Home dressmakers who sew knits and loose weaves need the raw edge trimmed and wrapped in thread in one pass. An ordinary sewing machine does this slowly and leaves the edge wavy. We want a table-top overlock machine for the home that sews with four threads and two needles. It stands on a kitchen table and goes back in a cupboard afterwards, carried in one hand.

Stitch length and gathering must be changed from outside, with the cloth in place. The user threads the machine herself, so the threading area must open without tools.

It takes household needles of system 130/705 H, thread cones up to 75 mm across and 0.3 kg each, and our existing foot pedal, whose lead carries mains and pedal on one three-pin plug. It is used indoors, in lint, and oiled by hand.

We build small household machines. Line workers have hand tools and gauges, and no piece may need filing to fit. Each piece gets one set of tools.

| Need | Target or limit |
|---|---|
| Volume | 30,000 a year |
| Factory cost | at most €80 |
| Table space | 450 mm wide, 400 mm deep |
| Height when put away | at most 420 mm |
| Mass without thread | at most 7.5 kg |
| Speed | at least 1,200 stitches a minute |
| Stitch length | 1 to 4 mm |
| Front feed to rear feed | 0.7 to 2.0, at any stitch length |
| Foot pressure | adjustable, 25 to 40 N |
| Cloth under the raised foot | 4 mm |
| Squeeze on each thread | adjustable, 1.5 to 4.5 N |
| Supply | 230 V, at most 120 W |
| Safety | IEC 60335-2-28; motor dead while open for threading |

# The design

**What one stitch has to do**

In one turn the machine must drive two needles, two loopers, a knife and two feed dogs, all in fixed time. At 1,200 stitches a minute a turn lasts 50 ms, so inertia matters as much as cloth.

I take a 100 W, 6,500 rpm motor through a 16 to 72 tooth belt: 6,500 × 16/72 = 1,444 stitches a minute. Its 0.2 N·m at starting becomes 0.9 N·m at the main shaft. That is the load on the drives if it starts jammed.

**One shaft under the bed**

| Choice | Taken | Alternative, and why it loses |
|---|---|---|
| Main shaft | Crosswise under the bed | In the upper arm: loopers and feed would each need a long drive down; now only the needles need a long one |
| Frame | Die-cast aluminium | Cast iron: about 0.55 litre of metal weighs 4.0 kg against 1.5 kg, which takes the estimated mass from 6.3 to 8.8 kg |
| Stitch control | Lever with a movable fulcrum | Adjustable eccentric: less play, but it sits on the shaft inside the covers |
| Thread mast | Telescopic | Fixed: 491 mm high, over the cupboard limit |

Five eccentrics sit on the 10 mm shaft. Each is screwed to its own ground flat, so the line does not set the timing by eye.

**Making needles and loopers meet**

The needle eccentric has 5 mm of throw. A 130 mm rod rocks a shaft through a 12 mm crank, and a 33 mm lever drives the needle bar: 2 × 5 × 33/12 = 27.5 mm of stroke. A jam at mid-stroke puts 0.9/0.005 = 180 N in the rod and 180 × 12/33 = 65 N on the bar. Jams at speed or near the ends of the stroke load the drive harder, by how much I have still to work out.

The needle bar, clamp and stud would shake a light machine. A steel block of 30 × 25 × 30 mm on the rock shaft opposes them. Its 165 g, centred 8.9 mm from the shaft's axis but 38° off the line opposite the lever, balance about 165 × 8.9 × cos 38°/33 = 35 g at the lever's pin.

The lower looper's 16 mm crank swings 2·asin(5/16) = 36°, or 44 mm at its 69 mm radius. The upper looper's 20 mm crank swings 29°. The lower looper's point stands 0.31 mm forward to enter the needles' scarfs. Its arm slides along its shaft, so the gap is set by hand and then locked.

**Two dogs from one small cam**

A 0.8 mm eccentric lifts both feed bars. At the main dog this becomes 0.8 × 106/80 = 1.06 mm, enough to stand 1 mm above the plate.

The same eccentric rocks the main lever about a pin that the length knob moves. With the pin 16 mm below the cam and the lever's foot 55 mm below it, the stroke is 1.6 × 39/16 = 3.9 mm. The price is that play at the pin grows 55/16 = 3.4 times. Eyes and slots in this path are therefore ground to about 0.03 mm of play.

The front dog takes its stroke from the main bar through a link whose tilt the second knob sets. It therefore follows the stitch length and changes only the ratio. Wave washers hold both knobs by friction.

**Trimming, pressing and threading**

The knife eccentric gives 2 × 3 × 85/62.2 = 8.2 mm of knife stroke. The edge is 11.2 mm long, more than the 6.7 mm that I estimate as the longest front feed. Slots in both knives allow for regrinding.

The foot spring (1.3 mm wire, 10 coils) has a rate of 3.1 N/mm. Compressed by 11 mm it gives 34 N; screwed down another 4.8 mm it gives 49 N.

Each thread runs between two dished discs. A 4.8 N/mm spring and ±162° on a 1 mm thread give ±2.2 N about 3.2 N. Raising the foot also swings fingers between the discs and frees the threads.

The front door slides 16 mm to the right and swings down. Shut, it presses a switch through a slit 6 mm high. The cloth plate swings out to the left for the lower looper.

**Pieces and processes at 30,000 a year**

| Pieces | Material and process | What it asks of the shape |
|---|---|---|
| Frame, rods, cranks | A380, die-cast, then drilled and reamed | Draft from one parting, cored bores |
| Covers, base, tray, handle | ABS, moulded; V0 grade around the wiring | Walls mostly 2.5 mm; thread hooks and the rear cover's hinge eyes moulded in |
| Handwheel, dials, spring seats | Acetal, moulded, then reamed or tapped | Belt teeth moulded into the wheel |
| Shafts and bars | Steel bar, turned; running fits ground | Plain diameters, clip grooves |
| Eccentrics | 16MnCr5, turned, hardened, ground | Hub and disc on one axis, bore off centre |
| Links, feed levers and bars | DC01, stamped; wearing parts case-hardened | Flat parts, grinding stock in critical eyes |
| Loopers, foot, needle clamp | Stainless 420, metal injection moulded | Thin, even sections |
| Feed dogs | 16MnCr5, metal injection moulded, case-hardened | A flat plate side |
| Knives | O1, blanked, hardened, ground | Bevels that the wheel can run off |

The €80 aim favours stamped levers over machined ones, and belt teeth in the handwheel over a second pulley. Motor, belt, bronze bushes, rod ends, needles, switches, socket, fuse holder, lamp, mast and standard fasteners are bought.

**Building it so that timing can be reached**

1. Press the bushes into the frame. Lay in the looper, needle, knife and feed drives, then pass the main shaft through them.
2. Fit the feed controls, loopers, lifter, needle lever and bar, lower knife, needle plate and needles. Set the looper gap.
3. Fit the foot and upper knife; set the knife overlap to 0.8 mm.
4. Fit the tension units, each calibrated on the bench to 3.2 N at mid scale, then the front covers and thread release.
5. Add motor, handwheel and belt. Tighten the belt by sliding the motor plate.
6. Close with side cover, base and rear cover, then add door, cloth plate, handle and mast.

**Where it stands against the brief**

| Target | Verdict |
|---|---|
| 30,000 a year | Not shown: the processes suit it, but the capacity of one set of tools, for 4 × 30,000 = 120,000 dials say, must be worked out |
| €80 | Open until pieces, bought parts and assembly are costed; stamped levers and the moulded wheel serve it |
| 450 × 400 mm | Met closed: about 389 × 341 mm over the thread hanger. Missed while threading: with door and cloth plate open it needs about 455 × 480 mm |
| 420 mm put away | Met: 376 mm with the mast down |
| 7.5 kg | To be tested; estimate 6.3 kg |
| 1,200 a minute | 1,444 at rated motor speed; to be tested under sewing load |
| Stitch 1 to 4 mm | Met at the short end: 1.6 × 21/34 = 1.0 mm. Missed at the long end: 3.9 mm, and an estimated 3.6 mm at slow speed through play |
| Ratio 0.7 to 2.0 | Missed in part: an estimated 1.7 at the longest stitch; 2.0 only below about 1.8 mm |
| Foot 25 to 40 N | Met: 34 N as set, 49 N screwed down, 25 N backed off 3 mm |
| 4 mm cloth | To be tested at the extremes of the ratio, where an estimated 4.1 mm is left. Elsewhere met: 4.8 × cos 20° = 4.5 mm above the dogs with the sole level. Its heel can dip 27 × sin 4° = 1.9 mm, which leaves 2.6 mm, but it hangs free and the cloth lifts it level |
| Thread 1.5 to 4.5 N | Met once calibrated: 1.0 to 5.4 N |
| 120 W | Met: 100 W motor and 2 W lamp |
| IEC 60335-2-28 | To be tested |
| Motor dead when open | Missed in part: the door cuts the motor, the cloth plate does not |
| Set from outside, threaded without tools | Met: both knobs stand on the side cover; door and cloth plate open by hand |
| 130/705 H needles | Met: flat-sided seats, 2.10 mm for the 2.04 mm shank |
| Cones of 75 mm, 0.3 kg | Met in width: pins 84 mm apart. The tray's sag under 1.2 kg is not yet calculated |
| Our pedal | Three-pin socket drawn; its fit to the plug must be checked |
| Lint, oiling by hand | To be tested; the rods have oil holes, but reach past the covers isn't shown |
| Carried in one hand | To be tested: handle pins and eyes under the full mass |

The cloth plate needs its own switch before release. The front dog rises to an estimated 1.4 mm at the extremes of the ratio, which stays open: if 4 mm cloth then catches, the lifter's lobe must lift further. Looper gaps of a few hundredths depend on careful setting and must be proved by sewing.

Two more changes must come before release. For 4 mm stitches the length knob must raise its pin closer to the cam, in a longer slot. To hold 2.0 at that length the second knob's cam needs more throw and the front dog's lever a longer slot, and the needle plate must still clear the front dog.

None of this, nor the cloth plate's switch, is in the model that follows. The buyer must also settle before release whether threading may take 455 × 480 mm.

design.py (build123d, millimetres) builds the pieces and their assembly, and ends with product, the parts list, where each made piece names the folder of its shop programs. Its other words: bodies: what moves as one, the first standing still; joins: how the copies of a body hold; joints: a tree, each at 0 in the pose drawn; stops: copies that meet at the end of a range; loops: pins that close a linkage; couples: gears, screws, belts and cables; followers: pushed along until they touch; springs: their two ends; cables: drawn only; order: each copy with the way it comes from, and how far; show: about six seconds of the product at work; in_place: wound, tied or threaded where it sits; limbs: a latch, tab or flap that bends as part of its piece; carries: the load of its use; yearly: how many are made in a year; spec: the ratings, loads, sizes and flows of such a product; turn: leaves its place by turning. Part 1 of 4:

FILE: design.py
"""Household four-thread overlock sewing machine. Pairs of numbers are (y, z) in side view and (x, z) in front view."""
from functools import cache
from math import acos, asin, atan2, cos, degrees, dist, pi, radians, sin, tan

from build123d import *


# Covers
WALL, SEAM, EDGE_R, SKIRT_Z, TOP_Z = 2.5, 0.3, 8, 12, 301
FRONT_ARC = (1165, -46), 1166  # centre and radius of the bowed front
DOOR_DEPTH, FRONT_DEPTH, DOOR_TOP, BAND_Z = 15, 19, 190.5, 243
HEAD_Z, HEAD_LEFT, HEAD_LEAN = 192, -253, 8.5
SIDE_X, COLUMN_X, PANEL_X, LEDGE_Z = -14, -167, -101, 186
SIDE_OUTLINE = [(0, 0), (201, 0), (199, 120, 300), (193, LEDGE_Z - 0.2, 12), (143, LEDGE_Z + 0.4, 3), (112, 254, 200), (101, 281, 20), (72, TOP_Z - 1, 30), (0, TOP_Z + 3)]
HEAD_OUTLINE = [(0, 170), (130, 170), (146, 271, 14), (72, TOP_Z - 2, 40), (0, TOP_Z + 4)]
TAKE_UP_X, TAKE_UP_Z, TAKE_UP_W, TAKE_UP_DEPTH = -180.5, 258, 25, 9
TAKE_UP_COVERS = {"lower": (0, -35, 28, 17), "upper": (3, 2, 8.5, 17)}  # place in the recess, half length, height
CLOTH_X, CLOTH_LEFT, CLOTH_Z = -189, -291, 107
CLOTH_OUTLINE = [(5, 0), (192, 0), (192, CLOTH_Z, 12), (-67, CLOTH_Z, 14)]
CLOTH_HINGE, CLOTH_LUGS, LUG_H, HINGE_PIN_L, CLOTH_SWING, CLOTH_EDGE_Z = (-172.5, 197), (17, 88), 5, 14, 90, 16.3
LUG_EYE, PIN_SEAT, TOOTH_Z, BARB_Z = 4.2, 3.95, 14, 15.4  # the hinge pins turn in the lugs; the latch's tooth clears the base when their play is taken up
LATCH_X, LATCH_ROOT, LATCH_T, BARB_X, LATCH_SWING = (-249, -217), 18, 1.6, -235, 8
HANDLE_X, HANDLE_AT, HANDLE_W, HANDLE_L, HANDLE_T, HANDLE_FOLD, HANDLE_SWING = -94, (117.5, 258.5), 103.4, 52, 8, -68.5, 187.5
VENT_Y, VENT_PITCH, VENT_W, VENT_Z = 153, 5.5, 1.6, 54
SWITCH_AT, SOCKET_AT, SOCKET_SIZE, GRIP_AT = (79, 24), (153, 33), (38, 22), (-40, 53)
DOOR_SWITCH_AT, INSULATOR_T, INSULATOR_SCREW, FUSE_AT = (53, 136), 1.2, (51, 115), (-50, 34)
HINGE, HINGE_LUGS, KNUCKLES, DOOR_SLIDE, DOOR_SWING, DOOR_GUIDE_X = (9, 21), (-172, -147.8, -25), (-167.9, -70), 16, 101, -155.7
CATCH_AT, GUARD_SCREWS = (-62, 160), [(-125, 106), (-125, 76)]
BADGE_AT, BADGE_L, BADGE_H, BASE_Z, FLOOR_Z = (-71, 178), 118, 17, 10, 16
FEET = [(-247.8, 30), (-35.2, 48), (-247.8, 174), (-35.2, 174)]  # under the end walls of the frame

# Frame and shafts
PARTING_Y, RIB, CAST_DRAFT = 58, 7, 1.2
RIGHT_X, LEFT_X, MID_X, NECK_X, CHEEK_X = -32, -251, -160, -180, -232
LOWER_SHELF, UPPER_SHELF, WEB_Y, WEB_TOP = 183, 247.5, (56, 60), 258
MAIN, KNIFE_SHAFT, MOTOR_AT = (85, 82), (112, 138), (160, 108)
KNOBS = {"length": (68, 189), "differential": (68, 148)}
PLAY, FINE, GRIP, SHIM, FLAT = 0.04, 0.03, 0.02, 0.02, 0.4  # running fits, press fit, end play a side at the loopers, depth of a set screw's flat
PLATE_T, BAR_T, HOLDER_T = 2.5, 4, 3  # steel links, feed bars, knife holder
SIDE_PLAY = 0.3  # of needle rod and needle link on their shoulder screws
CAM_D, CAM_W, THROW, KNIFE_THROW, FEED_THROW, CONTROL_THROW = 24, 10, 5, 3, 0.8, 4
BELT_PITCH, WHEEL_TEETH, PULLEY_TEETH, BELT_X, BELT_W = 3, 72, 16, -13, 6

# Needle and presser bars; (n, s) is across and up the leaning bars, from the needle hole
NEEDLE_X, NEEDLE_Y, PLATE_Z, SEAT_Z, LEAN, NEEDLE_GAP = -204, 36, 108.5, 106.5, 20, 2.5
NEEDLES = [(-1, 8), (1, 6.7)]  # side, and depth in the clamp: the right needle stands lower, as the looper reaches it later
PRESSER_X, PRESSER_N, GUIDE_N, LIFTER_N = -217, 18, 6, 32
TIP_S, NEEDLE_L, NEEDLE_BAR_L, PRESSER_BAR_L, FOOT_S, BLOCK_S, REGULATOR_S = 12, 38.5, 129, 153, 13, 109, 147
NEEDLE_ROD_L, NEEDLE_CRANK_R, NEEDLE_LEVER_R, TAKE_UP_EAR, NEEDLE_CAM_X = 130, 12, 33, 11, -95
WEIGHT_X, WEIGHT_L, WEIGHT_BAR, WEIGHT_EDGE, WEIGHT_ANGLE = -135, 30, (30, 25), 8, -115  # counterweight on the rock shaft: left end, length, section, its bore from two sides, heading
SHANK_D, SHANK_FLAT, CLAMP_SCREW_ANGLE = 2.04, 0.6, 35  # needle system 130/705 H: the flat of its shank faces the back
DOG_RISE, FOOT_LIFT, FOOT_SCREW_S, SOLE_T, SOLE_HINGE, SOLE_TILT = 1, 4.8, 24, 2, (44, 114.3), 4
LIFTER_X, LIFTER_S, LIFTER_L, LIFTER_REST, LIFTER_SWING = -229.2, 100, 55, -100, 90
LOBE_R, LOBE_THROW, LOBE_ANGLE = 13, 4.9, -57

# Loopers
LOWER_SHAFT, UPPER_SHAFT, SWIVEL = (-198, 34), (-110, 34), (-176.5, 81)
LOOPER_Y, LOOPER_R, LOOPER_T, LOOPER_ARC, LOOPER_GAP, LOOPER_BAR_Y, LOOPER_BAR_L = 36.1, 69, 1.6, 26, 0.15, 41, 68
LOOPER_ARM_ANGLE, ROCKER_ANGLE, UPPER_REACH, UPPER_T, TAKE_UP_R = 88.5, 155.5, 18, 1.8, (26, 40)
LOOPER_ROD_L, LOWER_CRANK_R, UPPER_CRANK_R, ROCKER_R = 48, 16, 20, 67.3
POINT_SET, POINT_L, LOWER_BUSH_Y = 0.31, 2.5, 46  # the lower looper's point stands forward, into the needles' scarfs; its arm slides on the shaft, clear of the bush, to set that gap
SHIM_T = 0.5  # under the clips of swivel and looper stud: made up from rings of 0.1, 0.15, 0.2, 0.3 and 0.5 to leave 0.02 to 0.07 of end play

# The eccentrics on the main shaft: place, which way they face, throw and phase at the top of the needles' stroke
ECCENTRICS = {"needle": (NEEDLE_CAM_X + 18, -1, THROW, 90), "lower": (-195.4, 1, THROW, -86), "upper": (-116.6, -1, THROW, 50),
              "knife": (-136.5, -1, KNIFE_THROW, 154), "feed": (-236.2, 1, FEED_THROW, 90)}

# Feed: both levers ride on the eccentric. The main one rocks about a pin that the length knob moves along its slot. The front one is driven
# from the main bar through a link, whose pin the differential knob moves: level with the lever's foot, both dogs go equally far
FEED = {"length": dict(side="Main", pivot=(133, 61), crank=197, feed_arm=185, control_arm=170, neutral=0, knee=(98, 152), drop=55, bar_x=-222.4, dog_y=50, rows=(18, 18, 18), travel=(2.5, 3.2), way=1),
        "differential": dict(side="Front", pivot=(138, 44), crank=203, feed_arm=180, control_arm=203, neutral=15, knee=(101, 84), drop=43.5, bar_x=-226.5, dog_y=4, rows=(24, 24, 18), travel=(4.8, 5), way=-1)}
FEED_ARM_R, CONTROL_ARM_R, FEED_GUIDE, FEED_CAM_D, KNOB_SWING = 48, 24, (165, 93), 14, 90
RATIO_PIVOT, RATIO_L, LENGTH_SLOT, RATIO_SLOT, FORK_Y, FORK_SCREWS = (118, 44), 44, 91, 84, 60.5, [(-238, 76), (-238, 85)]
DOG_ROWS, TOOTH, DOG_PLATE_Z = (-215.6, -210.3, -205), 1.5, 102.8

# Knives
CUT_X, KNIFE_T, KNIFE_ARM_R, KNIFE_ARM_X, BRACKET_X = -198, 1.5, 85, -182, -204.3
WIDTH_AT, HOLDER_ROD, GUIDE_SCREW, KNIFE_SCREWS, PANEL_SCREW = (-15, 86), (-4, 72), (-2, 92), [(9, 73.5), (12.5, 82.5)], (-5, 61)
BRACKET_W, ROD_BOSS_X, NEEDLE_GUARD_SCREWS = 5.5, -229, [(19, 74), (19, 84)]
PLATE_SCREWS, SINK_D, LOWER_BEVEL, UPPER_BEVEL = [(-209.5, -9), (-247.5, 66)], 7.4, 60, 45
LOWER_EDGE, UPPER_EDGE = [(31, PLATE_Z - 0.1), (17, PLATE_Z - 0.1)], [(15.5, 116.8), (26.5, 114.5)]  # the cut runs from the back to the front, further than the longest feed
LOWER_SET, UPPER_SET, KNIFE_NOTCH_Y = 1.5, 2.5, 15  # how far each knife shifts either way in its slots; where the needle plate makes room for them
KNIFE_GUIDE = 15.5  # the eye in which the upper knife's rod slides: long enough that a push at the edge does not cock it

# Thread tension, knobs and spool stand
DIAL_AXIS, DIAL_D, BARREL_D, DIAL_X = (57, 283), 40, 42, [-154.5 + 37.5 * i for i in range(4)]
DIAL_SWING, DIAL_STOP_R, DIAL_STOP_T = 162, (12, 14.5), 2.4
DIAL_RIM, DIAL_CREST, DIAL_HUB, SEAT_D, SEAT_BACK, SEAT_HUB = 3, 5.5, 11, 23, 3, (0.7, 9.3)  # dial and spring seat, from the discs' faces along the stud
RELEASE, RELEASE_X, RELEASE_ARM, FINGER_D, FINGER_TIP, FINGER_L, FINGER_ANGLE = (82, 271), -144.5, -42, 2.5, (1.5, 10), 32, 188.5
KNOB_D, STOP_X, INDEX_ANGLE = 27, -3.3, 160
SPOOL_X, SPOOL_Y, PAD_R, PAD_T, TRAY_Z, TRAY_T, PIN_TOP = [-26 - 84 * i for i in range(4)], 218, 44, 10, LEDGE_Z + 0.4, 3, 274
MAST_AT, MAST, HUB_Z, WIRE_Z, WIRE_D = (-152, 250), [(11, 180, 351), (9, 335, 415), (7, 400, 471)], 471, 485.5, 2.5

O, X, Y, Z = Vector(0, 0, 0), Vector(1, 0, 0), Vector(0, 1, 0), Vector(0, 0, 1)
ADD, CUT, KEEP = Mode.ADD, Mode.SUBTRACT, Mode.INTERSECT
PITCH = {2: 0.4, 3: 0.5, 4: 0.7, 5: 0.8, 6: 1, 10: 1}


# ---------------------------------------------------------------- places
def polar(p, r, angle):
    return p[0] + r * cos(radians(angle)), p[1] + r * sin(radians(angle))


def heading(a, b):
    return degrees(atan2(b[1] - a[1], b[0] - a[0]))


def elbow(a, ra, b, rb, side):
    """The joint of two links of lengths ra and rb that are pinned at a and b."""
    d = dist(a, b)
    return polar(a, ra, heading(a, b) + side * degrees(acos((ra * ra + d * d - rb * rb) / (2 * ra * d))))


def across(x, p=(0, 0), angle=0, way=1):
    """A place with its z along the main shaft."""
    return Location(Plane((x, *p), (0, *polar((0, 0), 1, angle)), X * way))


def along(y, p=(0, 0), angle=0, way=-1):
    """A place with its z along the feed."""
    return Location(Plane((p[0], y, p[1]), (cos(radians(angle)), 0, sin(radians(angle))), Y * way))


def aim(at, axis):
    return Location(Plane(at, z_dir=axis))


def bar_point(n, s):
    return polar(polar((NEEDLE_Y, PLATE_Z), n, -LEAN), s, 90 - LEAN)


def bar(x, n, s):
    return Pos(x, *bar_point(n, s)) * Rot(-LEAN, 0, 0)


def shelf_s(n, z):
    return (z - bar_point(n, 0)[1]) / cos(radians(LEAN))


def front_y(z, depth=0):
    (y0, z0), r = FRONT_ARC
    return y0 - ((r - depth) ** 2 - (z - z0) ** 2) ** 0.5


def on_front(x, z, depth=0):
    """A place on the bowed front, its z outward."""
    y = front_y(z, depth)
    return Location(Plane((x, y, z), X, (0, y - FRONT_ARC[0][0], z - FRONT_ARC[0][1])))


def rib_half(y):
    return RIB / 2 - abs(y - PARTING_Y) * tan(radians(CAST_DRAFT))


UP_BAR = Vector(0, sin(radians(LEAN)), cos(radians(LEAN)))
BADGE_SEAT = on_front(*BADGE_AT, 0.3)
POCKET = on_front(TAKE_UP_X, TAKE_UP_Z) * Pos(0, 0, -TAKE_UP_DEPTH)
ROCK_SHAFT, LIFTER = bar_point(31, 120.5), bar_point(LIFTER_N, LIFTER_S)
NEEDLE_CAM, LOWER_CAM, UPPER_CAM, KNIFE_CAM, FEED_CAM = (polar(MAIN, throw, phase) for *_, throw, phase in ECCENTRICS.values())
NEEDLE_CRANK_PIN = elbow(ROCK_SHAFT, NEEDLE_CRANK_R, NEEDLE_CAM, NEEDLE_ROD_L, -1)
NEEDLE_LEVER_PIN, NEEDLE_STUD = polar(ROCK_SHAFT, NEEDLE_LEVER_R, 136), bar_point(0, 118)
LOWER_BALL, UPPER_BALL = (
    polar(shaft, r, 90 - side * degrees(acos((cam[1] - (LOOPER_ROD_L ** 2 - (cam[0] - MAIN[0]) ** 2) ** 0.5 - shaft[1]) / r)))
    for shaft, r, cam, side in ((LOWER_SHAFT, LOWER_CRANK_R, LOWER_CAM, 1), (UPPER_SHAFT, UPPER_CRANK_R, UPPER_CAM, -1)))
ROCKER_PIN, KNIFE_ROD = polar(UPPER_SHAFT, ROCKER_R, ROCKER_ANGLE), polar(KNIFE_SHAFT, KNIFE_ARM_R, 177)
KNIFE_PIN = polar(KNIFE_ROD, 10, 87)
LIFTER_STOPS = [polar(polar(LIFTER, r, angle), 5, angle + side) for r, angle, side in ((9, LIFTER_REST, -90), (20, LIFTER_REST + LIFTER_SWING, 90))]
RELEASE_CAM, RELEASE_TIP = polar(LIFTER, CONTROL_THROW, 270 - LIFTER_SWING), polar(RELEASE, CONTROL_ARM_R, RELEASE_ARM)
for key, feed in FEED.items():
    turn, face_x = feed["neutral"] * CONTROL_THROW / CONTROL_ARM_R, feed["bar_x"] + BAR_T * (feed["way"] > 0)
    feed.update(fulcrum=polar(feed["pivot"], FEED_ARM_R, feed["feed_arm"] + turn), foot=polar(FEED_CAM, feed["drop"], -90),
                tip=polar(feed["pivot"], CONTROL_ARM_R, feed["control_arm"] + turn), cam=polar(KNOBS[key], CONTROL_THROW, feed["crank"] + feed["neutral"]),
                face_x=face_x, arm_x=face_x + (2.7 if feed["way"] > 0 else -5.3), link_x=-43 if feed["way"] > 0 else -53,
                screws=[(feed["dog_y"] + y, 99) for y in (4, 14)], range=[s * KNOB_SWING - feed["neutral"] for s in (-1, 1)])
MAIN_FEED, FRONT_FEED = FEED.values()
RATIO_ANGLE = heading(RATIO_PIVOT, FRONT_FEED["fulcrum"])
SLIDER, RATIO_X = polar(RATIO_PIVOT, RATIO_L, RATIO_ANGLE), FRONT_FEED["arm_x"] + 0.1


# ---------------------------------------------------------------- features
def outline(points):
    """A polygon; a third number rounds that corner."""
    clockwise = sum(a[0] * b[1] - a[1] * b[0] for a, b in zip(points, points[1:] + points[:1])) < 0
    with BuildSketch() as sketch:
        Polygon(*[p[:2] for p in points[::-1 if clockwise else 1]], align=None)
        for u, v, r in (p for p in points if len(p) == 3):
            fillet(sketch.vertices().sort_by_distance((u, v, 0))[0], r)
    return sketch.face()


def rect(u0, u1, v0, v1, *r):
    return [(u0, v0, *r), (u1, v0, *r), (u1, v1, *r), (u0, v1, *r)]


def strap(paths, eyes, blend=2):
    """Round-ended strips (width, points) and eyes (point, diameter), blended into one outline."""
    with BuildSketch() as sketch:
        for width, points in paths:
            for a, b in zip(points, points[1:]):
                with Locations(polar(a, dist(a, b) / 2, heading(a, b))):
                    SlotCenterToCenter(dist(a, b), width, heading(a, b))
        for p, d in eyes:
            with Locations(p):
                Circle(d / 2)
        edges = sketch.face().outer_wire().order_edges()
        kinks = [a @ 1 for a, b in zip(edges, edges[1:] + edges[:1]) if (a % 1).get_angle(b % 0) > 3]
        if kinks:
            fillet([sketch.vertices().sort_by_distance(k)[0] for k in kinks], blend)
    return sketch.face()


def pad(place, shape, depth, draft=0, mode=ADD):
    """Extrudes an outline from a place; it narrows by the draft."""
    face = outline(shape) if isinstance(shape, list) else shape
    solid = Solid.extrude_taper(face, Z * abs(depth), draft) if draft else Solid.extrude(face, Z * abs(depth))
    add((solid if depth > 0 else solid.mirror(Plane.XY)).moved(place), mode=mode)


def post(at, axis, d, h, draft=0, mode=ADD):
    plane = Plane(at, z_dir=axis)
    add(Solid.make_cone(d / 2, d / 2 - h * tan(radians(draft)), h, plane) if draft else Solid.make_cylinder(d / 2, h, plane), mode=mode)


def block(x0, x1, y0, y1, z0, z1, mode=ADD):
    add(Solid.make_box(x1 - x0, y1 - y0, z1 - z0, Plane((x0, y0, z0))), mode=mode)


def spun(points, place=Location(), mode=ADD):
    """Revolves an outline (r, z) about z."""
    add(Solid.revolve(outline(points).moved(Rot(90, 0, 0)), 360, Axis.Z).moved(place), mode=mode)


def bow(depth, mode):
    """All that lies more than depth behind the front."""
    post((-400, *FRONT_ARC[0]), X, 2 * (FRONT_ARC[1] - depth), 500, mode=mode)


def hole(kind, d, at, axis, depth):
    """A hole that is machined in a jig: kind is drill, ream or tap."""
    return dict(kind=kind, d=d, at=Vector(at), axis=Vector(axis), depth=depth)


def drill(holes):
    for h in holes:
        r, depth = h["d"] / 2, h["depth"]
        core, deep = (r - PITCH[h["d"]] / 2, depth + 2 * PITCH[h["d"]]) if h["kind"] == "tap" else (r, depth)
        steps = [(r, depth), (core, depth)] * (core < r)
        spun([(0, 0), (r, 0), *steps, (core, deep), (0, deep + 0.6 * core)], aim(h["at"], h["axis"]), CUT)


def turned(profile, holes=()):
    with BuildPart() as p:
        spun(profile)
        drill(holes)
    return p.part


def plate(shape, t=PLATE_T, holes=(), slots=()):
    """A flat stamping with holes (point, diameter) and slots (from, to, width)."""
    with BuildPart() as p:
        pad(Location(), shape, t)
        for at, d in holes:
            post((*at, 0), Z, d, t, mode=CUT)
        for a, b, w in slots:
            pad(Location(), strap([(w, [a, b])], []), t, mode=CUT)
    return p.part


HOLES = {}  # the machined holes of each piece


# ---------------------------------------------------------------- frame
BASE_SCREWS = [(x, y) for x in (LEFT_X + 3.2, RIGHT_X - 3.2) for y in (66, 100)]
MOTOR_PLATE_SCREWS, BRACKET_POSTS = [(127, 81), (116, 124)], [(4, 84), (10, 62)]  # the first pair lies clear of handwheel and belt
REAR_SCREWS = [(-128, 243, 84), (-52, 243, 84), (-112, 165, 84)]
TENSION_BOSSES, FRONT_BOSSES, FRONT_CUP = [(-145, 251), (-70, 251)], [(-145, 234), (-70, 234), (-80, 170)], (-35.3, 40)
SIDE_BOSSES, LAMP_SCREW = [(88, 240), (56, 43), (176, 20)], (-221.5, UPPER_SHELF)
FIXED_GUIDES = [along(54, (-208.5, LOWER_SHELF), -90), *[along(WEB_Y[0], (x, 114), -90) for x in (-125, -112)]]  # for the needle threads, and one for each looper thread
CABLE_CLIPS = [across(RIGHT_X, (100, 160), -90), across(RIGHT_X, (80, 215), 180), along(WEB_Y[1], (-108, 243), -90, 1)]
DOOR_SWITCH_SCREWS = [(DOOR_SWITCH_AT[0] + 5.15 * s, DOOR_SWITCH_AT[1] + 11.1 * s) for s in (-1, 1)]
BAR_SEATS = [(NEEDLE_X, 0, LOWER_SHELF), (NEEDLE_X, 0, UPPER_SHELF), (PRESSER_X, PRESSER_N, LOWER_SHELF)]
FRAME_CORES = [(LOWER_SHAFT, LOWER_BUSH_Y + 0.5, 70), (UPPER_SHAFT, 36, 70), (SWIVEL, 48, 58.6)]  # the looper bearings, from y to y
RIGHT_WALL = [(42, FLOOR_Z), (180, FLOOR_Z), (180, 24, 3), (145.5, 25, 4), (144.5, 78, 6), (122, 90, 6), (122, 214, 10), (98, 256, 6), (PARTING_Y, 258), (54, 257.8), (54, 210), (42, 135)]

HOLES["frame"] = [
    *[hole("ream", 14, (x - 6, *MAIN), X, 13) for x in (LEFT_X + 3.5, MID_X, RIGHT_X - 3.5)],
    *[hole("ream", 12, (x + 6, *p), -X, 13) for x, p in ((RIGHT_X - 3, ROCK_SHAFT), (NECK_X, ROCK_SHAFT), (RIGHT_X - 3, KNIFE_SHAFT), (MID_X, KNIFE_SHAFT))],
    *[hole("ream", 10, (RIGHT_X, *p), -X, 10) for p in KNOBS.values()],
    *[hole("ream", 6, (x, *f["pivot"]), way, 10) for f in FEED.values() for x, way in ((LEFT_X, X), (MID_X - 5, X), (RIGHT_X, -X))],
    *[hole("ream", 12, (x, y, z), Y, end + 4 - y) for (x, z), y, end in FRAME_CORES],
    hole("ream", 6 - GRIP, (LEFT_X, *FEED_GUIDE), X, 8), *[hole("tap", 3, (x, FORK_Y, z), -Y, 7) for x, z in FORK_SCREWS],
    *[hole("ream", 10, (x, *bar_point(n, shelf_s(n, z) - 7)), UP_BAR, 15) for x, n, z in BAR_SEATS],
    hole("ream", 4 - GRIP, (PRESSER_X, *bar_point(GUIDE_N, shelf_s(GUIDE_N, LOWER_SHELF) - 6)), UP_BAR, 13),
    hole("tap", 10, (PRESSER_X, *bar_point(PRESSER_N, shelf_s(PRESSER_N, UPPER_SHELF) + 6)), -UP_BAR, 13),
    hole("ream", 6, (CHEEK_X - 4, *LIFTER), X, 9), hole("ream", 6, (NECK_X + 4, *LIFTER), -X, 9), *[hole("ream", 3 - GRIP, (CHEEK_X - 3, *p), X, 8) for p in LIFTER_STOPS],
    hole("drill", 6, (CHEEK_X - 4, *NEEDLE_STUD), X, 9),
    hole("tap", 3, (LAMP_SCREW[0], 54, LAMP_SCREW[1]), Y, 8), *[hole("tap", 3, at.position, Y, 6) for at in FIXED_GUIDES],
    *[hole("tap", 4, at.position, -Plane(at).z_dir, depth) for at, depth in zip(CABLE_CLIPS, (8.5, 8.5, 6))],
    *[hole("tap", 4, (x, y, FLOOR_Z), Z, 8) for x, y in BASE_SCREWS], hole("tap", 4, (*PLATE_SCREWS[1], SEAT_Z), -Z, 7),
    *[hole("tap", 4, (RIGHT_X, *p), -X, 8.5) for p in MOTOR_PLATE_SCREWS], *[hole("drill", 7, (RIGHT_X, *p), -X, 8) for p in DOOR_SWITCH_SCREWS], hole("tap", 3, (RIGHT_X, *INSULATOR_SCREW), -X, 8.5),
    *[hole("drill", 6, (LEFT_X, *p), X, 8) for p in NEEDLE_GUARD_SCREWS], *[hole("drill", 4.5, (LEFT_X, *p), X, 8) for p in BRACKET_POSTS],
    *[hole("drill", 3.4, (RIGHT_X, *p), -X, 8) for p in SIDE_BOSSES],
    *[hole("tap", 4, (x - 13, WEB_Y[0], 247), Y, 6) for x in DIAL_X], *[hole("drill", 3.4, (x, WEB_Y[0], z), Y, 5) for x, z in TENSION_BOSSES + FRONT_BOSSES],
    *[hole("tap", 4, (x, y, z), -Y, 9) for x, z, y in REAR_SCREWS], hole("tap", 3, (FRONT_CUP[0], 42, FRONT_CUP[1]), Y, 8)]


def frame_wall(x, profile, flat=0):
    """A wall across the shafts, thickest at the parting; flat names the side that a slide forms."""
    with BuildPart() as p:
        pad(across(x - RIB), profile, 2 * RIB)
        ys = (-30, PARTING_Y, 190)
        sides = [(x + s * (RIB / 2 if s == flat else rib_half(y)), y) for s in (-1, 1) for y in ys[::s]]
        pad(Location(), sides, 300, mode=KEEP)
    return p.part


def make_frame(drilled=True):
    def lens(y0, y1, z):
        return [(y, z + s * rib_half(y)) for s in (-1, 1) for y in (y0, PARTING_Y, y1)[::s]]

    head_top, head_low = UPPER_SHELF + RIB / 2 + 1, LOWER_SHELF - RIB / 2 - 1
    with BuildPart() as p:
        add(frame_wall(RIGHT_X - RIB / 2, RIGHT_WALL, 1))
        add(frame_wall(LEFT_X + RIB / 2, [(17, FLOOR_Z), (179, FLOOR_Z), (179, 100, 4), (PARTING_Y, 102.6), (-15, 100.7, 4), (-15, 60, 8)], -1))
        add(frame_wall(MID_X, [(46, FLOOR_Z), (146, FLOOR_Z), (146, 80, 6), (123, 100, 10), (123, 150, 10), (95, LOWER_SHELF + 3.5, 4), (PARTING_Y, LOWER_SHELF + 4.5), (46, LOWER_SHELF + 4, 3)]))
        add(frame_wall(NECK_X, [(53, head_low + 0.2), (PARTING_Y, head_low), (102, head_low + 1, 4), (119, 198, 8), (119, head_top - 1.5, 4), (PARTING_Y, 258), (53, 257.8)]))
        add(frame_wall(CHEEK_X, [(53, head_low + 0.2), (PARTING_Y, head_low), (126, head_low + 1.5, 4), (126, head_top - 1.5, 4), (PARTING_Y, head_top), (53, head_top - 0.2)]))
        pad(across(LEFT_X), [(48, FLOOR_Z), (140, FLOOR_Z), (140, 18.2), (PARTING_Y, 20), (48, 19.8)], RIGHT_X - LEFT_X)
        pad(across(CHEEK_X), lens(54, 91, LOWER_SHELF), MID_X - CHEEK_X)
        pad(across(CHEEK_X), lens(54, 117, UPPER_SHELF), NECK_X - CHEEK_X)
        pad(along(WEB_Y[1]), [(MID_X, 108), (-66, 108), (-66, 214), (RIGHT_X - 2, 226), (RIGHT_X - 2, WEB_TOP), (NECK_X, WEB_TOP), (NECK_X, LOWER_SHELF), (MID_X, LOWER_SHELF)], WEB_Y[1] - WEB_Y[0])
        for (x, z), y0, y1 in FRAME_CORES:
            stem = rect(x - 2.5, x + 2.5, FLOOR_Z + 2, z) if z < 50 else rect(x, MID_X, z - 2.5, z + 2.5)
            for y, axis in ((y0, -Y), (y1, Y)):
                post((x, PARTING_Y, z), axis, 19, abs(y - PARTING_Y), CAST_DRAFT)
                pad(along(PARTING_Y), stem, PARTING_Y - y if axis == Y else 10, CAST_DRAFT)
            post((x, y0, z), Y, 11, y1 - y0, 1.5, CUT)
        for x, z, y in REAR_SCREWS:
            post((x, WEB_Y[1], z), Y, 8.5, y - WEB_Y[1], CAST_DRAFT)
        pad(Pos(0, 0, 100), rect(LEFT_X, LEFT_X + 6.4, PLATE_SCREWS[1][1] - 8, PLATE_SCREWS[1][1] + 5), SEAT_Z - 100)
        block(LEFT_X + 3, FORK_SCREWS[0][0] + 5, PARTING_Y - 3, FORK_Y, FORK_SCREWS[0][1] - 5, FORK_SCREWS[1][1] + 5)
        drill(HOLES["frame"] * drilled)
    return p.part


# ---------------------------------------------------------------- shafts, pins and screws: (r, z) profiles; but for a few heads
def shaft(d, length, grooves=(), chamfer=0.4):
    r = d / 2
    cuts = [q for z, dg, w in grooves for q in ((r, z), (dg / 2, z), (dg / 2, z + w), (r, z + w))]
    return [(0, 0), (r - chamfer, 0), (r, chamfer), *cuts, (r, length - chamfer), (r - chamfer, length), (0, length)]


RELIEF = (3.2, -0.7, 0)  # under the shoulder of an M4 screw: diameter, from, to


def screw(thread, length, head_d, head_h, shoulder=0, shoulder_d=4.9, chamfer=0):
    """A special screw; its shoulder or head seats on z = 0."""
    r, (relief, z, _) = thread / 2, RELIEF
    edge = [(shoulder_d / 2 - chamfer, 0), (shoulder_d / 2, chamfer)] if chamfer else [(shoulder_d / 2, 0)]
    neck = [(r, z), (relief / 2, z), (relief / 2, 0), *edge, (shoulder_d / 2, shoulder)] if shoulder else [(r, 0)]
    return [(0, -length), (r - 0.5, -length), (r, 0.5 - length), *neck, (head_d / 2, shoulder), (head_d / 2, shoulder + head_h, 0.6), (0, shoulder + head_h)]


def cam(d, width, hub):
    return [(0, 0), (hub[0] / 2 - 0.4, 0), (hub[0] / 2, 0.4), (hub[0] / 2, hub[1]), (d / 2, hub[1]), (d / 2, hub[1] + width - 0.4), (d / 2 - 0.4, hub[1] + width), (0, hub[1] + width)]


def stud(d, z0, z1, pin_d, pin_l, grooves=()):
    return [(0, z0), (d / 2 - 0.4, z0), (d / 2, z0 + 0.4), (d / 2, z1), (pin_d / 2, z1), *[(r, z1 + z) for r, z in shaft(pin_d, pin_l, grooves)[3:]]]


MAIN_X, MAIN_L, ROCK_X, ROCK_L, CONTROL_X, CONTROL_L, KNOB_X, KNOB_L = -257, 279, -195, 171, -254, 225, -55.05, 67  # left ends and lengths
WHEEL_PIN_X, LIFTER_SHAFT_X, RELEASE_ROD_X, EYE_W = -25, -237.6, -161, 8
PROFILES = {
    "main_shaft": shaft(10 - PLAY, MAIN_L, [(2.85, 8, 1.1)]),
    **dict.fromkeys(("rock_shaft", "knife_shaft"), shaft(8 - PLAY, ROCK_L, [(167.1, 6, 0.8)])),
    "looper_shaft": shaft(8 - PLAY, 57, [(MAIN[0] - 4 - LOWER_BUSH_Y + SHIM - 0.1, 6, 0.8)]),  # the lower one takes a clip
    "control_shaft": shaft(6 - PLAY, CONTROL_L, [(2.1, 4, 0.8), (222.1, 4, 0.8)]),
    "knob_shaft": shaft(5.9, KNOB_L, [(25.6, 5, 0.8)]),
    "lifter_shaft": shaft(5.9, 98, [(2.1, 4, 0.8)]), "release_rod": shaft(5.9, 124, [(2.15, 4, 0.8)]),
    "needle_bar": shaft(6 - PLAY, NEEDLE_BAR_L), "presser_bar": shaft(6 - PLAY, PRESSER_BAR_L), "looper_bar": shaft(6 - PLAY, LOOPER_BAR_L),
    "knife_rod": shaft(6 - PLAY, KNIFE_GUIDE + 20.5, [(KNIFE_GUIDE + 17, 4, 0.8)]), "holder_rod": shaft(8 - PLAY, 39, [(36.4, 6, 0.8)]),
    "hinge_rod": shaft(4, 157, [(1.5, 3.2, 0.8), (153.7, 3.2, 0.8)]),
    "eccentric": cam(CAM_D - PLAY, CAM_W, (27, 8)), "knife_eccentric": cam(CAM_D - PLAY, CAM_W, (27, 8)),
    "feed_eccentric": cam(FEED_CAM_D - PLAY, 15, (22, 7)), "control_cam": cam(17.9, 6, (20, 9)),
    "bar_stud": stud(10, -8, 6, 5 - FINE, 2.8), "looper_stud": stud(10, -8, 6, 6 - FINE, 11, [(EYE_W + SHIM_T - 0.06, 4, 0.8)]), "swivel": stud(12, -6, 6, 8 - PLAY, 15, [(12 + SHIM_T - 0.06, 6, 0.8)]),
    "crank_screw": screw(4, 5, 9, 2, EYE_W + SIDE_PLAY, 6 - FINE), "link_screw": screw(4, 5, 9, 2, PLATE_T + SIDE_PLAY, 6 - FINE, chamfer=0.3),
    "pivot_screw": screw(4, 5, 8, 2, PLATE_T + 0.2), "guide_screw": screw(4, 6, 8, 2, HOLDER_T + 2.8), "wheel_screw": screw(6, 12, 19, 3),
    "plate_screw": [(0, -8), (1.5, -8), (2, -7.5), (2, -2.4), (2, -1.7), (SINK_D / 2, 0), (0, 0)],
    "width_screw": [(0, -13), (2, -13), (2.5, -12.5), (2.5, -3.85), (2, -3.85), (2, -3.05), (2.5, -3.05), (2.5, 0), (4.5, 0), (4.5, 4.5), (7.5, 4.5), (7.5, 13, 1), (0, 13)],
    "tension_stud": [(0, -6.5), (1.5, -6.5), (2, -6), (2, 0), (3.5, 0), (3.5, DIAL_HUB + 0.5), (3, DIAL_HUB + 0.5), (3, 18.5), (2.5, 18.5), (2.5, 25.9), (2, 25.9), (2, 26.7), (2.5, 26.7), (2.5, 28.5), (0, 28.5)],
    "release_finger": [(0, 0), (FINGER_TIP[0] / 2, 0), (FINGER_TIP[0] / 2, FINGER_TIP[1]), (FINGER_D / 2, FINGER_TIP[1] + 1), (FINGER_D / 2, FINGER_L), (0, FINGER_L)],  # its tip wedges the discs apart
    "pressure_screw": [(3.05, 0), (4.4, 0), (5, 0.6), (5, 15), (4.3, 15), (4.3, 17), (6, 17), (6, 19), (4.165, 19), (4.165, 50.5), (3.7, 51), (0, 51), (0, 31.8), (3.05, 30)]}
OUTSIDE_THREADS = {**dict.fromkeys(("pivot_screw", "crank_screw", "link_screw"), [(4, -5, RELIEF[1])]), "guide_screw": [(4, -6, RELIEF[1])], "wheel_screw": [(6, -12, 0)], "plate_screw": [(4, -8, -2.4)],
                   "width_screw": [(5, -13, -3.85)], "tension_stud": [(4, -6.5, 0), (6, DIAL_HUB + 0.5, 18.5)], "pressure_screw": [(10, 0, 15)]}
SLOTS = {**dict.fromkeys(("pivot_screw", "crank_screw", "link_screw", "guide_screw"), (1, 1)), "wheel_screw": (2, 1.4), "plate_screw": (1, 0.8), "tension_stud": (0.8, 1)}  # width and depth
FLATS = {"main_shaft": [(x + 4 * way - MAIN_X, phase) for x, way, _, phase in ECCENTRICS.values()], "needle_bar": [(3.4, -90)]}  # place and side; they time the eccentrics
CAMS = {"eccentric": (10, THROW, 27), "knife_eccentric": (10, KNIFE_THROW, 27), "feed_eccentric": (10, FEED_THROW, 22), "control_cam": (6, CONTROL_THROW, 20)}
for key, (bore, throw, hub_d) in CAMS.items():
    HOLES[key] = [hole("ream", bore, (-throw, 0, 0), Z, PROFILES[key][-1][1] + 1), hole("tap", 4, (hub_d / 2, 0, 4), -X, hub_d / 2 + throw - bore / 2 + 2.1)]
HOLES["main_shaft"] = [hole("drill", 3, (5, 0, WHEEL_PIN_X - MAIN_X), -X, 11), hole("tap", 6, (0, 0, MAIN_L), -Z, 12)]
KNIFE_HUBS = {"arm": (KNIFE_ARM_X, heading(KNIFE_SHAFT, KNIFE_ROD), 9), "fork": (MID_X + 6.2, heading(KNIFE_SHAFT, KNIFE_CAM), 5)}  # place, heading, and the height of the cross pin
HOLES["knife_shaft"] = [hole("drill", 3, (*polar((0, 0), 4, angle + 90), x + z - ROCK_X), (*polar((0, 0), 1, angle - 90), 0), 9) for x, angle, z in KNIFE_HUBS.values()]
HOLES["knife_rod"], HOLES["holder_rod"] = [hole("tap", 3, O, Z, 6)], [hole("tap", 4, O, Z, 7)]
HOLES["bar_stud"] = HOLES["looper_stud"] = [hole("ream", 6, (5, 0, 0), -X, 11), hole("tap", 4, (0, 0, -8), Z, 7.1)]
HOLES["swivel"] = [hole("ream", 6, (6, 0, 0), -X, 13)]
HOLES["presser_bar"] = [hole("tap", 3, (-3, 0, FOOT_SCREW_S - FOOT_S), X, 7)]
FINGER_X = [x + 0.4 for x in DIAL_X]
HOLES["release_rod"] = [h for x in FINGER_X for h in (hole("drill", FINGER_D + 0.05, (3, 0, x - RELEASE_ROD_X), -X, 7), hole("tap", 2, (0, -3, x - RELEASE_ROD_X), Y, 3))]  # a finger slips in, a set screw holds it


def make_round(key, drilled=True):
    with BuildPart() as p:
        spun(PROFILES[key])
        if key in SLOTS:
            (width, depth), top = SLOTS[key], PROFILES[key][-1][1]
            block(-10, 10, -width / 2, width / 2, top - depth, top, CUT)
        r = max(q for q, *_ in PROFILES[key])
        for z, angle in FLATS.get(key, []):
            pad(Rot(0, 0, angle) * Pos(0, 0, z - 2.5), rect(r - FLAT, r + 1, -r, r), 5, mode=CUT)
        drill(HOLES.get(key, []) * drilled)
    return p.part


# ---------------------------------------------------------------- die-cast levers and rods
def lever(bore, hub, *eyes, web=3.5, root=0, locks=(180,)):
    """hub: diameter and height; an eye: place, diameter, height, kind and size of its hole; root: the web's width at the hub; locks: where the set screws point."""
    return dict(bore=bore, hub=hub, eyes=eyes, web=web, root=root, locks=locks)


LEVERS = {
    "needle_crank": lever(8, (17, 9), ((NEEDLE_CRANK_R, 0), 11, 5, "tap", 4), locks=(180, 90)),
    "needle_lever": lever(8, (17, 8.8), ((NEEDLE_LEVER_R, 0), 10, 5, "tap", 4), locks=(180, 90)),
    "needle_rod": lever(CAM_D, (31, 8), ((NEEDLE_ROD_L, 0), 12, EYE_W, "ream", 6), locks=()),
    "looper_rod": lever(CAM_D, (31, 8), ((22, 0), 10, 8, None, 0), web=8, locks=()),
    "lower_crank": lever(8, (17, 10 - SHIM), ((LOWER_CRANK_R, 0), 11, 8, "tap", 5), locks=(180, 90)),
    "upper_crank": lever(8, (17, 10 - SHIM), ((UPPER_CRANK_R, 0), 11, 8, "tap", 5), locks=(180, 270)),
    "looper_arm": lever(8, (17, 8), ((40, 0), 8, 4, "tap", 3), ((49, 0), 8, 4, "tap", 3), locks=(270, 90)),
    "looper_rocker": lever(8, (17, 8.8), ((ROCKER_R, 0), 12, EYE_W, "ream", 6), *[((r, 0), 8, 5, "tap", 3) for r in TAKE_UP_R], web=4.5, locks=(180, 270)),
    "knife_arm": lever(8, (19, 15.8), ((KNIFE_ARM_R, 0), 11, KNIFE_GUIDE, "ream", 6), ((KNIFE_ARM_R, -10), 8, 6, "ream", 3 - GRIP), web=5, root=17, locks=()),
    "feed_arm": lever(6, (14, 8), ((FEED_ARM_R, 0), 8.4, 5.5, "ream", 4 - GRIP)),
    "control_arm": lever(6, (14, 8), ((CONTROL_ARM_R, 0), 10, 5, "tap", 4), locks=(225,)),
    "presser_block": lever(6, (14, 8), ((0, GUIDE_N - PRESSER_N), 8, 6, "ream", 4.1), ((0, LIFTER_N - PRESSER_N), 8, 8, None, 0), web=5, locks=(40,))}


def radial_hole(kind, size, d, angle, depth, z=4.2):
    return hole(kind, size, (*polar((0, 0), d / 2, angle), z), (*polar((0, 0), -1, angle), 0), depth)


for key, part in LEVERS.items():
    d, h = part["hub"]
    HOLES[key] = [hole("ream", part["bore"], O, Z, h + 1), *[hole(kind, size, (*at, 0), Z, high + 1.6) for at, _, high, kind, size in part["eyes"] if kind]]
    HOLES[key] += [radial_hole("tap", 4, d, angle, (d - part["bore"]) / 2 + 2.1) for angle in part["locks"]]
HOLES["knife_arm"].append(radial_hole("drill", 3, 19, 90, 20, KNIFE_HUBS["arm"][2]))
HOLES["needle_rod"] += [radial_hole("drill", 2, 31, 40, 5, 5), hole("drill", 2, (NEEDLE_ROD_L + 6, 0, 4), -X, 4)]  # oil holes
HOLES["looper_rod"].append(radial_hole("drill", 2, 31, 180, 5))
HOLES["looper_rod"].append(hole("tap", 5, (27, 0, 4), -X, 16.6))
HOLES["presser_block"].append(hole("ream", 4 - GRIP, (-4, LIFTER_N - PRESSER_N, 4), X, 9))

def make_lever(key, drilled=True):
    bore, (hub_d, hub_h), eyes, web, root, _ = LEVERS[key].values()
    with BuildPart() as p:
        post(O, Z, hub_d, hub_h, 2)
        start = (0, 0)
        for at, d, h, _, size in eyes:
            start = start if dist(start, at) < 12 else (0, 0)
            length, tip = dist(start, at), 0.42 * d
            half = max(tip, root / 2 * (start == (0, 0)))
            pad(Pos(*start) * Rot(0, 0, heading(start, at)), [(0, -half), (length, -tip), (length, tip), (0, half)], min(web, h), 2)
            post((*at, 0), Z, d, h, 2)
            if h > 12:  # a long eye is cored, like the hub
                post((*at, h), -Z, size - 0.6, h, 2, CUT)
            start = at
        post((0, 0, hub_h), -Z, bore - 0.6, hub_h, 2, CUT)
        drill(HOLES[key] * drilled)
    return p.part


HOLES["counterweight"] = [hole("ream", 8, O, Z, WEIGHT_L + 1), *[radial_hole("tap", 4, 2 * WEIGHT_EDGE, 180, WEIGHT_EDGE - 4 + 2.1, WEIGHT_L * k) for k in (0.25, 0.75)]]


def make_counterweight():  # sawn from flat bar; it rises as needle bar and needle rod fall
    w, h = WEIGHT_BAR
    with BuildPart() as p:
        pad(Pos(-WEIGHT_EDGE, -WEIGHT_EDGE), rect(0, w, 0, h), WEIGHT_L)
        drill(HOLES["counterweight"])
    return p.part


HOLES["knife_bracket"] = [hole("tap", 4, (*PLATE_SCREWS[0], SEAT_Z), -Z, 8), hole("tap", 5, (BRACKET_X, *WIDTH_AT), -X, 8), hole("ream", 8, (BRACKET_X, *HOLDER_ROD), -X, 26),
                          hole("tap", 4, (BRACKET_X, *GUIDE_SCREW), -X, 8), *[hole("tap", 3, (BRACKET_X, *p), -X, 8) for p in (PANEL_SCREW, *NEEDLE_GUARD_SCREWS)],
                          *[hole("tap", 4, (LEFT_X + RIB / 2 + rib_half(p[0] + 3), *p), X, 8) for p in BRACKET_POSTS]]


def make_knife_bracket(drilled=True):
    y, top = PLATE_SCREWS[0][1], SEAT_Z
    with BuildPart() as p:
        pad(across(BRACKET_X), [(-14, 55, 4), (24, 55, 4), (24, 88, 4), (-4, 100, 2), (-23, 100, 4), (-23, 76, 4)], -BRACKET_W, 2)
        for at in BRACKET_POSTS:
            post((BRACKET_X, *at), -X, 8.6, BRACKET_X - LEFT_X - RIB / 2 - rib_half(at[0] + 3), 1)
        post((BRACKET_X, *HOLDER_ROD), -X, 14, BRACKET_X - ROD_BOSS_X, 1)  # the long guide of the knife holder
        post((ROD_BOSS_X, *HOLDER_ROD), X, 7.5, BRACKET_X - ROD_BOSS_X, 2, CUT)
        pad(across(BRACKET_X), rect(y - 5, y + 5, top - 8, top + 1), -10, 2)
        block(-300, 0, -50, 50, top, top + 2, CUT)
        drill(HOLES["knife_bracket"] * drilled)
    return p.part


# ---------------------------------------------------------------- stampings
LINK_L = round(dist(NEEDLE_LEVER_PIN, NEEDLE_STUD), 2)


LINK_EYES = [((0, 0), 6), ((LINK_L, 0), 5)]


def make_needle_link(stock=0):  # its ear carries the take-up
    ends, ear = [at for at, _ in LINK_EYES], (LINK_L, -TAKE_UP_EAR)
    return plate(strap([(11, ends), (9, [ends[1], ear])], []), holes=[*[(at, d - 2 * stock) for at, d in LINK_EYES], (ear, 3.2)])


FEED_SLOT_W = 4 + FINE  # eyes and slots that drive the dogs are ground, as the levers multiply their play
LEVER_EYES = {"length": [(FEED_CAM, FEED_CAM_D), (MAIN_FEED["foot"], 6)], "differential": [(FEED_CAM, FEED_CAM_D), (FRONT_FEED["foot"], 4 + FINE)]}
LEVER_SLOTS = {"length": [polar(MAIN_FEED["fulcrum"], r, LENGTH_SLOT) for r in (-9.5, 11.5)], "differential": [polar(SLIDER, r, RATIO_SLOT) for r in (-10.5, 18.5)]}
RATIO_EYE = 5 + FINE


def feed_lever(key, shape, stock):
    return plate(shape, holes=[(at, d - 2 * stock) for at, d in LEVER_EYES[key]], slots=[(*LEVER_SLOTS[key], FEED_SLOT_W - 2 * stock)])


def make_main_feed_lever(stock=0):
    foot = MAIN_FEED["foot"]
    return feed_lever("length", strap([(16, [FEED_CAM, polar(foot, 14, 90)]), (11, [FEED_CAM, foot])], [(FEED_CAM, 22)]), stock)


def make_front_feed_lever(stock=0):
    return feed_lever("differential", [(96, 94, 10), (74, 94, 10), (74, 72, 10), (70.2, 64, 6), (66.5, 24.5, 5), (80, 24.5, 5), (91, 36, 6), (91, 66, 10), (96, 74, 10)], stock)


HOLES["differential_link"] = [hole("ream", 4 - GRIP, (RATIO_L, 0, 0), Z, PLATE_T + 1)]


def make_differential_link(stock=0):  # the pin of the feed arm runs in its slot
    r = dist(RATIO_PIVOT, FRONT_FEED["fulcrum"])
    return plate(strap([(11, [(0, 0), (RATIO_L, 0)])], []), holes=[((0, 0), RATIO_EYE - 2 * stock), ((RATIO_L, 0), 4 - GRIP)], slots=[((r - 4, 0), (r + 5.5, 0), 4.1)])


def tapped(d, t, *places):
    return [hole("tap", d, (*at, 0), Z, t + 2 * PITCH[d]) for at in places]


HOLES["knife_holder"] = tapped(3, HOLDER_T, *KNIFE_SCREWS)
HOLES["main_feed_bar"] = [*tapped(3, BAR_T, *MAIN_FEED["screws"]), *tapped(4, BAR_T, MAIN_FEED["foot"]), hole("ream", 5 - GRIP, (*RATIO_PIVOT, 0), Z, BAR_T + 1)]
HOLES["front_feed_bar"] = [*tapped(3, BAR_T, *FRONT_FEED["screws"]), hole("ream", 4 - GRIP, (*FRONT_FEED["foot"], 0), Z, BAR_T + 1)]


def make_feed_bar(key):
    f, (y, z) = FEED[key], FEED_GUIDE
    nose, (fy, fz) = f["dog_y"], f["foot"]
    bridge = [(26, 94, 2), (28, 101.4, 2), (43, 101.4, 2), (46, 94, 2)] * (f is FRONT_FEED)  # over the lower looper
    tongue = [(54, 94, 1.5), (54, 80, 2), (69, 80, 2), (69, 94, 2)]  # in the feed guide
    heel = [(125, 37, 6), (125, 51, 6), (114, 58, 8)] if f is MAIN_FEED else [(114, fz + 12, 10)]
    shape = [(nose, 105.8, 2), (nose, 94, 2), *bridge, *tongue, (99, 94, 4), (99, fz + 20, 10), (fy - 7, fz + 4, 5), (fy - 7, fz - 6, 5), (fy + 12, fz - 6, 10), *heel,
             (114, z - 8, 8), (y + 14, z - 8, 6), (y + 14, z + 8, 6), (75, 103, 4), (68, 105.8, 2)]
    return plate(shape, BAR_T, holes=[(tuple(h["at"])[:2], h["d"]) for h in HOLES[f["side"].lower() + "_feed_bar"]], slots=[((y - 6.5, z), (y + 6.5, z), 6.15)])


def make_feed_guide():  # its fork keeps the feed bars in line
    left, right = FRONT_FEED["face_x"] - 0.05, MAIN_FEED["face_x"] + 0.05
    return plate([(-243, 71, 2), (right + 5, 71, 2), (right + 5, 90, 1.5), (right, 90, 1.5), (right, 76.5, 1.3), (left, 76.5, 1.3), (left, 90, 1.5), (-243, 90, 2)], holes=[(at, 3.4) for at in FORK_SCREWS])


def make_control_link(cam, knees, tip):
    return plate(strap([(8, [cam, *knees, tip])], [(cam, 25), (tip, 11)]), holes=[(cam, 18), (tip, 5)])


LINKS = {**{key: (f["cam"], [f["knee"]], f["tip"]) for key, f in FEED.items()}, "release": (RELEASE_CAM, [(117, 196), (117, 219)], RELEASE_TIP)}
MOTOR_SCREWS = [(MOTOR_AT[0], MOTOR_AT[1] + 19 * s) for s in (-1, 1)]


def make_motor_plate():  # the slots tighten the belt
    return plate([(108, 95, 10), (118, 74, 4), (140, 74, 10), (150, 81, 6), (176, 81, 8), (176, 135, 8), (150, 135, 6), (140, 130, 10), (108, 130, 4)],
                 holes=[(MOTOR_AT, 16), *[(at, 4.5) for at in MOTOR_SCREWS]], slots=[((y - 2, z), (y + 2, z), 4.5) for y, z in MOTOR_PLATE_SCREWS])


TABLE_EDGE = [(-254, 80, 3), (-254, 58, 3), (-227, 40, 4)]  # the front of this tab slants, so that the cloth plate swings clear


def make_needle_plate(drilled=True):  # the stitches form round the finger and slide off its free end
    left, right, y = NEEDLE_X - NEEDLE_GAP, NEEDLE_X + NEEDLE_GAP, NEEDLE_Y
    finger = [(right + 3, y - 3, 1), (right + 3, y + 2.5, 3), (right + 2.5, y + 5.5, 1), (right + 0.4, y + 5.5, 1), (right, y + 2.5, 3)]
    needle_hole = [(right, y - 1.8, 1.2), (left, y - 1.8, 1.2), (left, y + 8.2, 1.5), (right + 1, y + 8.2, 1.5)]
    edge = [(-227, -13, 2), (-190, -22, 2), (-190, KNIFE_NOTCH_Y, 1.5), (-200.8, KNIFE_NOTCH_Y, 1.3), (-200.8, y - 3, 1), *finger, *needle_hole, (right + 4, 47.5, 2), (COLUMN_X - 1, 47.5, 2), (COLUMN_X - 1, 80, 2), *TABLE_EDGE]
    slots = [((x, f["dog_y"] - f["travel"][0]), (x, f["dog_y"] + length + f["travel"][1]), 2.6) for f in FEED.values() for x, length in zip(DOG_ROWS, f["rows"])]
    with BuildPart() as p:
        add(plate(edge, PLATE_Z - SEAT_Z, holes=[(at, 4.2) for at in PLATE_SCREWS], slots=slots))
        for at in PLATE_SCREWS * drilled:
            post((*at, PLATE_Z - SEAT_Z), -Z, SINK_D, 1.7, 45, CUT)
    return p.part


def make_knife_holder():
    return plate([(-37, 99, 2), (-16, 66.5, 2), (15, 66.5, 2), (28, 102.5, 2), (2, 102.5, 2), (0, 101, 2)], HOLDER_T,
                 holes=[(WIDTH_AT, 5.1), (HOLDER_ROD, 4.2), (GUIDE_SCREW, 5), *[(at, 3) for at in KNIFE_SCREWS], ((-23, 94), 4)])


def make_lower_knife():  # its slots set the edge level with the needle plate, also after regrinding
    way = heading(*KNIFE_SCREWS)
    with BuildPart() as p:
        add(plate([(1.5, 67.5, 1), (12, 67.5, 1), (27, 100), *LOWER_EDGE], KNIFE_T, slots=[(polar(at, -LOWER_SET, way), polar(at, LOWER_SET, way), 3.4) for at in KNIFE_SCREWS]))
        pad(across(15), [(PLATE_Z - 0.1, KNIFE_T), (PLATE_Z - 0.1, 0), (PLATE_Z - 0.1 - KNIFE_T / tan(radians(LOWER_BEVEL)), 0)], 20, mode=CUT)
    return p.part


def make_upper_knife():  # the horn behind the edge stays on the lower knife; the slot for screw and pin sets the overlap
    z, top, way = KNIFE_ROD[1], KNIFE_PIN[1] + UPPER_SET + 5, heading(KNIFE_ROD, KNIFE_PIN)
    with BuildPart() as p:
        add(plate([*UPPER_EDGE, (26.5, 105, 0.8), (29.6, 105, 0.8), (29.6, z - 22), (33, z), (33, top, 3), (22, top, 3)], KNIFE_T,
                  slots=[(polar(KNIFE_ROD, -UPPER_SET, way), polar(KNIFE_PIN, UPPER_SET, way), 3.1)]))
        edge = Pos(*UPPER_EDGE[0]) * Rot(0, 0, heading(*UPPER_EDGE)) * across(-2)
        pad(edge, [(0, 0), (KNIFE_T / tan(radians(UPPER_BEVEL)), KNIFE_T), (0, KNIFE_T)], dist(*UPPER_EDGE) + 2, mode=CUT)
    return p.part


def make_door_catch():
    return plate(rect(-9, 4.5, -3.5, 3.5, 2), 1.5, [((0, 0), 3.2)])


BRACKET_T, BRACKET_FLANGE, BRACKET_Z, BRACKET_HOLE = 2, 19, (238, 256), (-11.5, 247)
BRACKET_SIDE = [(44.5, BRACKET_Z[0], 2), (WEB_Y[0] - 2 * BRACKET_T, BRACKET_Z[0]), (WEB_Y[0] - 2 * BRACKET_T, 261, 2), (64, 264.5, 6), (88.5, 264.5, 6), (88.5, 277.5, 6), (69, 280, 4), (69, 295, 10), (47, 295, 10)]
BRACKET_HOLES = [(DIAL_AXIS, 4.2), (RELEASE, 6.1)]


def make_tension_bracket():  # its disc face lies on x = 0
    t, y = BRACKET_T, WEB_Y[0]
    with BuildPart() as p:
        pad(across(-t), BRACKET_SIDE, t)
        pad(Pos(0, 0, BRACKET_Z[0]), [(0, y - 2 * t - 1), (0, y, 2 * t), (-BRACKET_FLANGE, y), (-BRACKET_FLANGE, y - t), (-t, y - t, t), (-t, y - 2 * t - 1)], BRACKET_Z[1] - BRACKET_Z[0])
        post((BRACKET_HOLE[0], y, BRACKET_HOLE[1]), -Y, 4.5, t, mode=CUT)
        for at, d in BRACKET_HOLES:
            post((0, *at), -X, d, t, mode=CUT)
    return p.part


DISC_T = 0.5
DISC = [(3.6, 0), (7.5, 0, 3), (11, 1), (11, 1.46), (7.43, DISC_T, 2.5), (3.6, DISC_T)]


def make_tension_disc():
    return turned(DISC)


# ---------------------------------------------------------------- moulded steel
def make_feed_dog(key, drilled=True):
    f = FEED[key]
    x, y, top = f["bar_x"] + BAR_T, f["dog_y"], PLATE_Z + DOG_RISE
    with BuildPart() as p:
        pad(Pos(0, 0, DOG_PLATE_Z), rect(x, x + 2.6, y, y + min(f["rows"])), -7.3, 0.5)
        for row, length in zip(DOG_ROWS, f["rows"]):
            teeth = [q for i in range(round(length / TOOTH), 0, -1) for q in ((y + TOOTH * i - 0.1, top), (y + TOOTH * i - 0.4, top), (y + TOOTH * (i - 1), top - 0.6))]
            pad(Pos(0, 0, DOG_PLATE_Z), rect(x, row + 1, y, y + length), 2.9)
            pad(across(row - 1), [(y, 105), (y + length, 105), *teeth], 2)
        drill(HOLES[f["side"].lower() + "_feed_dog"] * drilled)
    return p.part
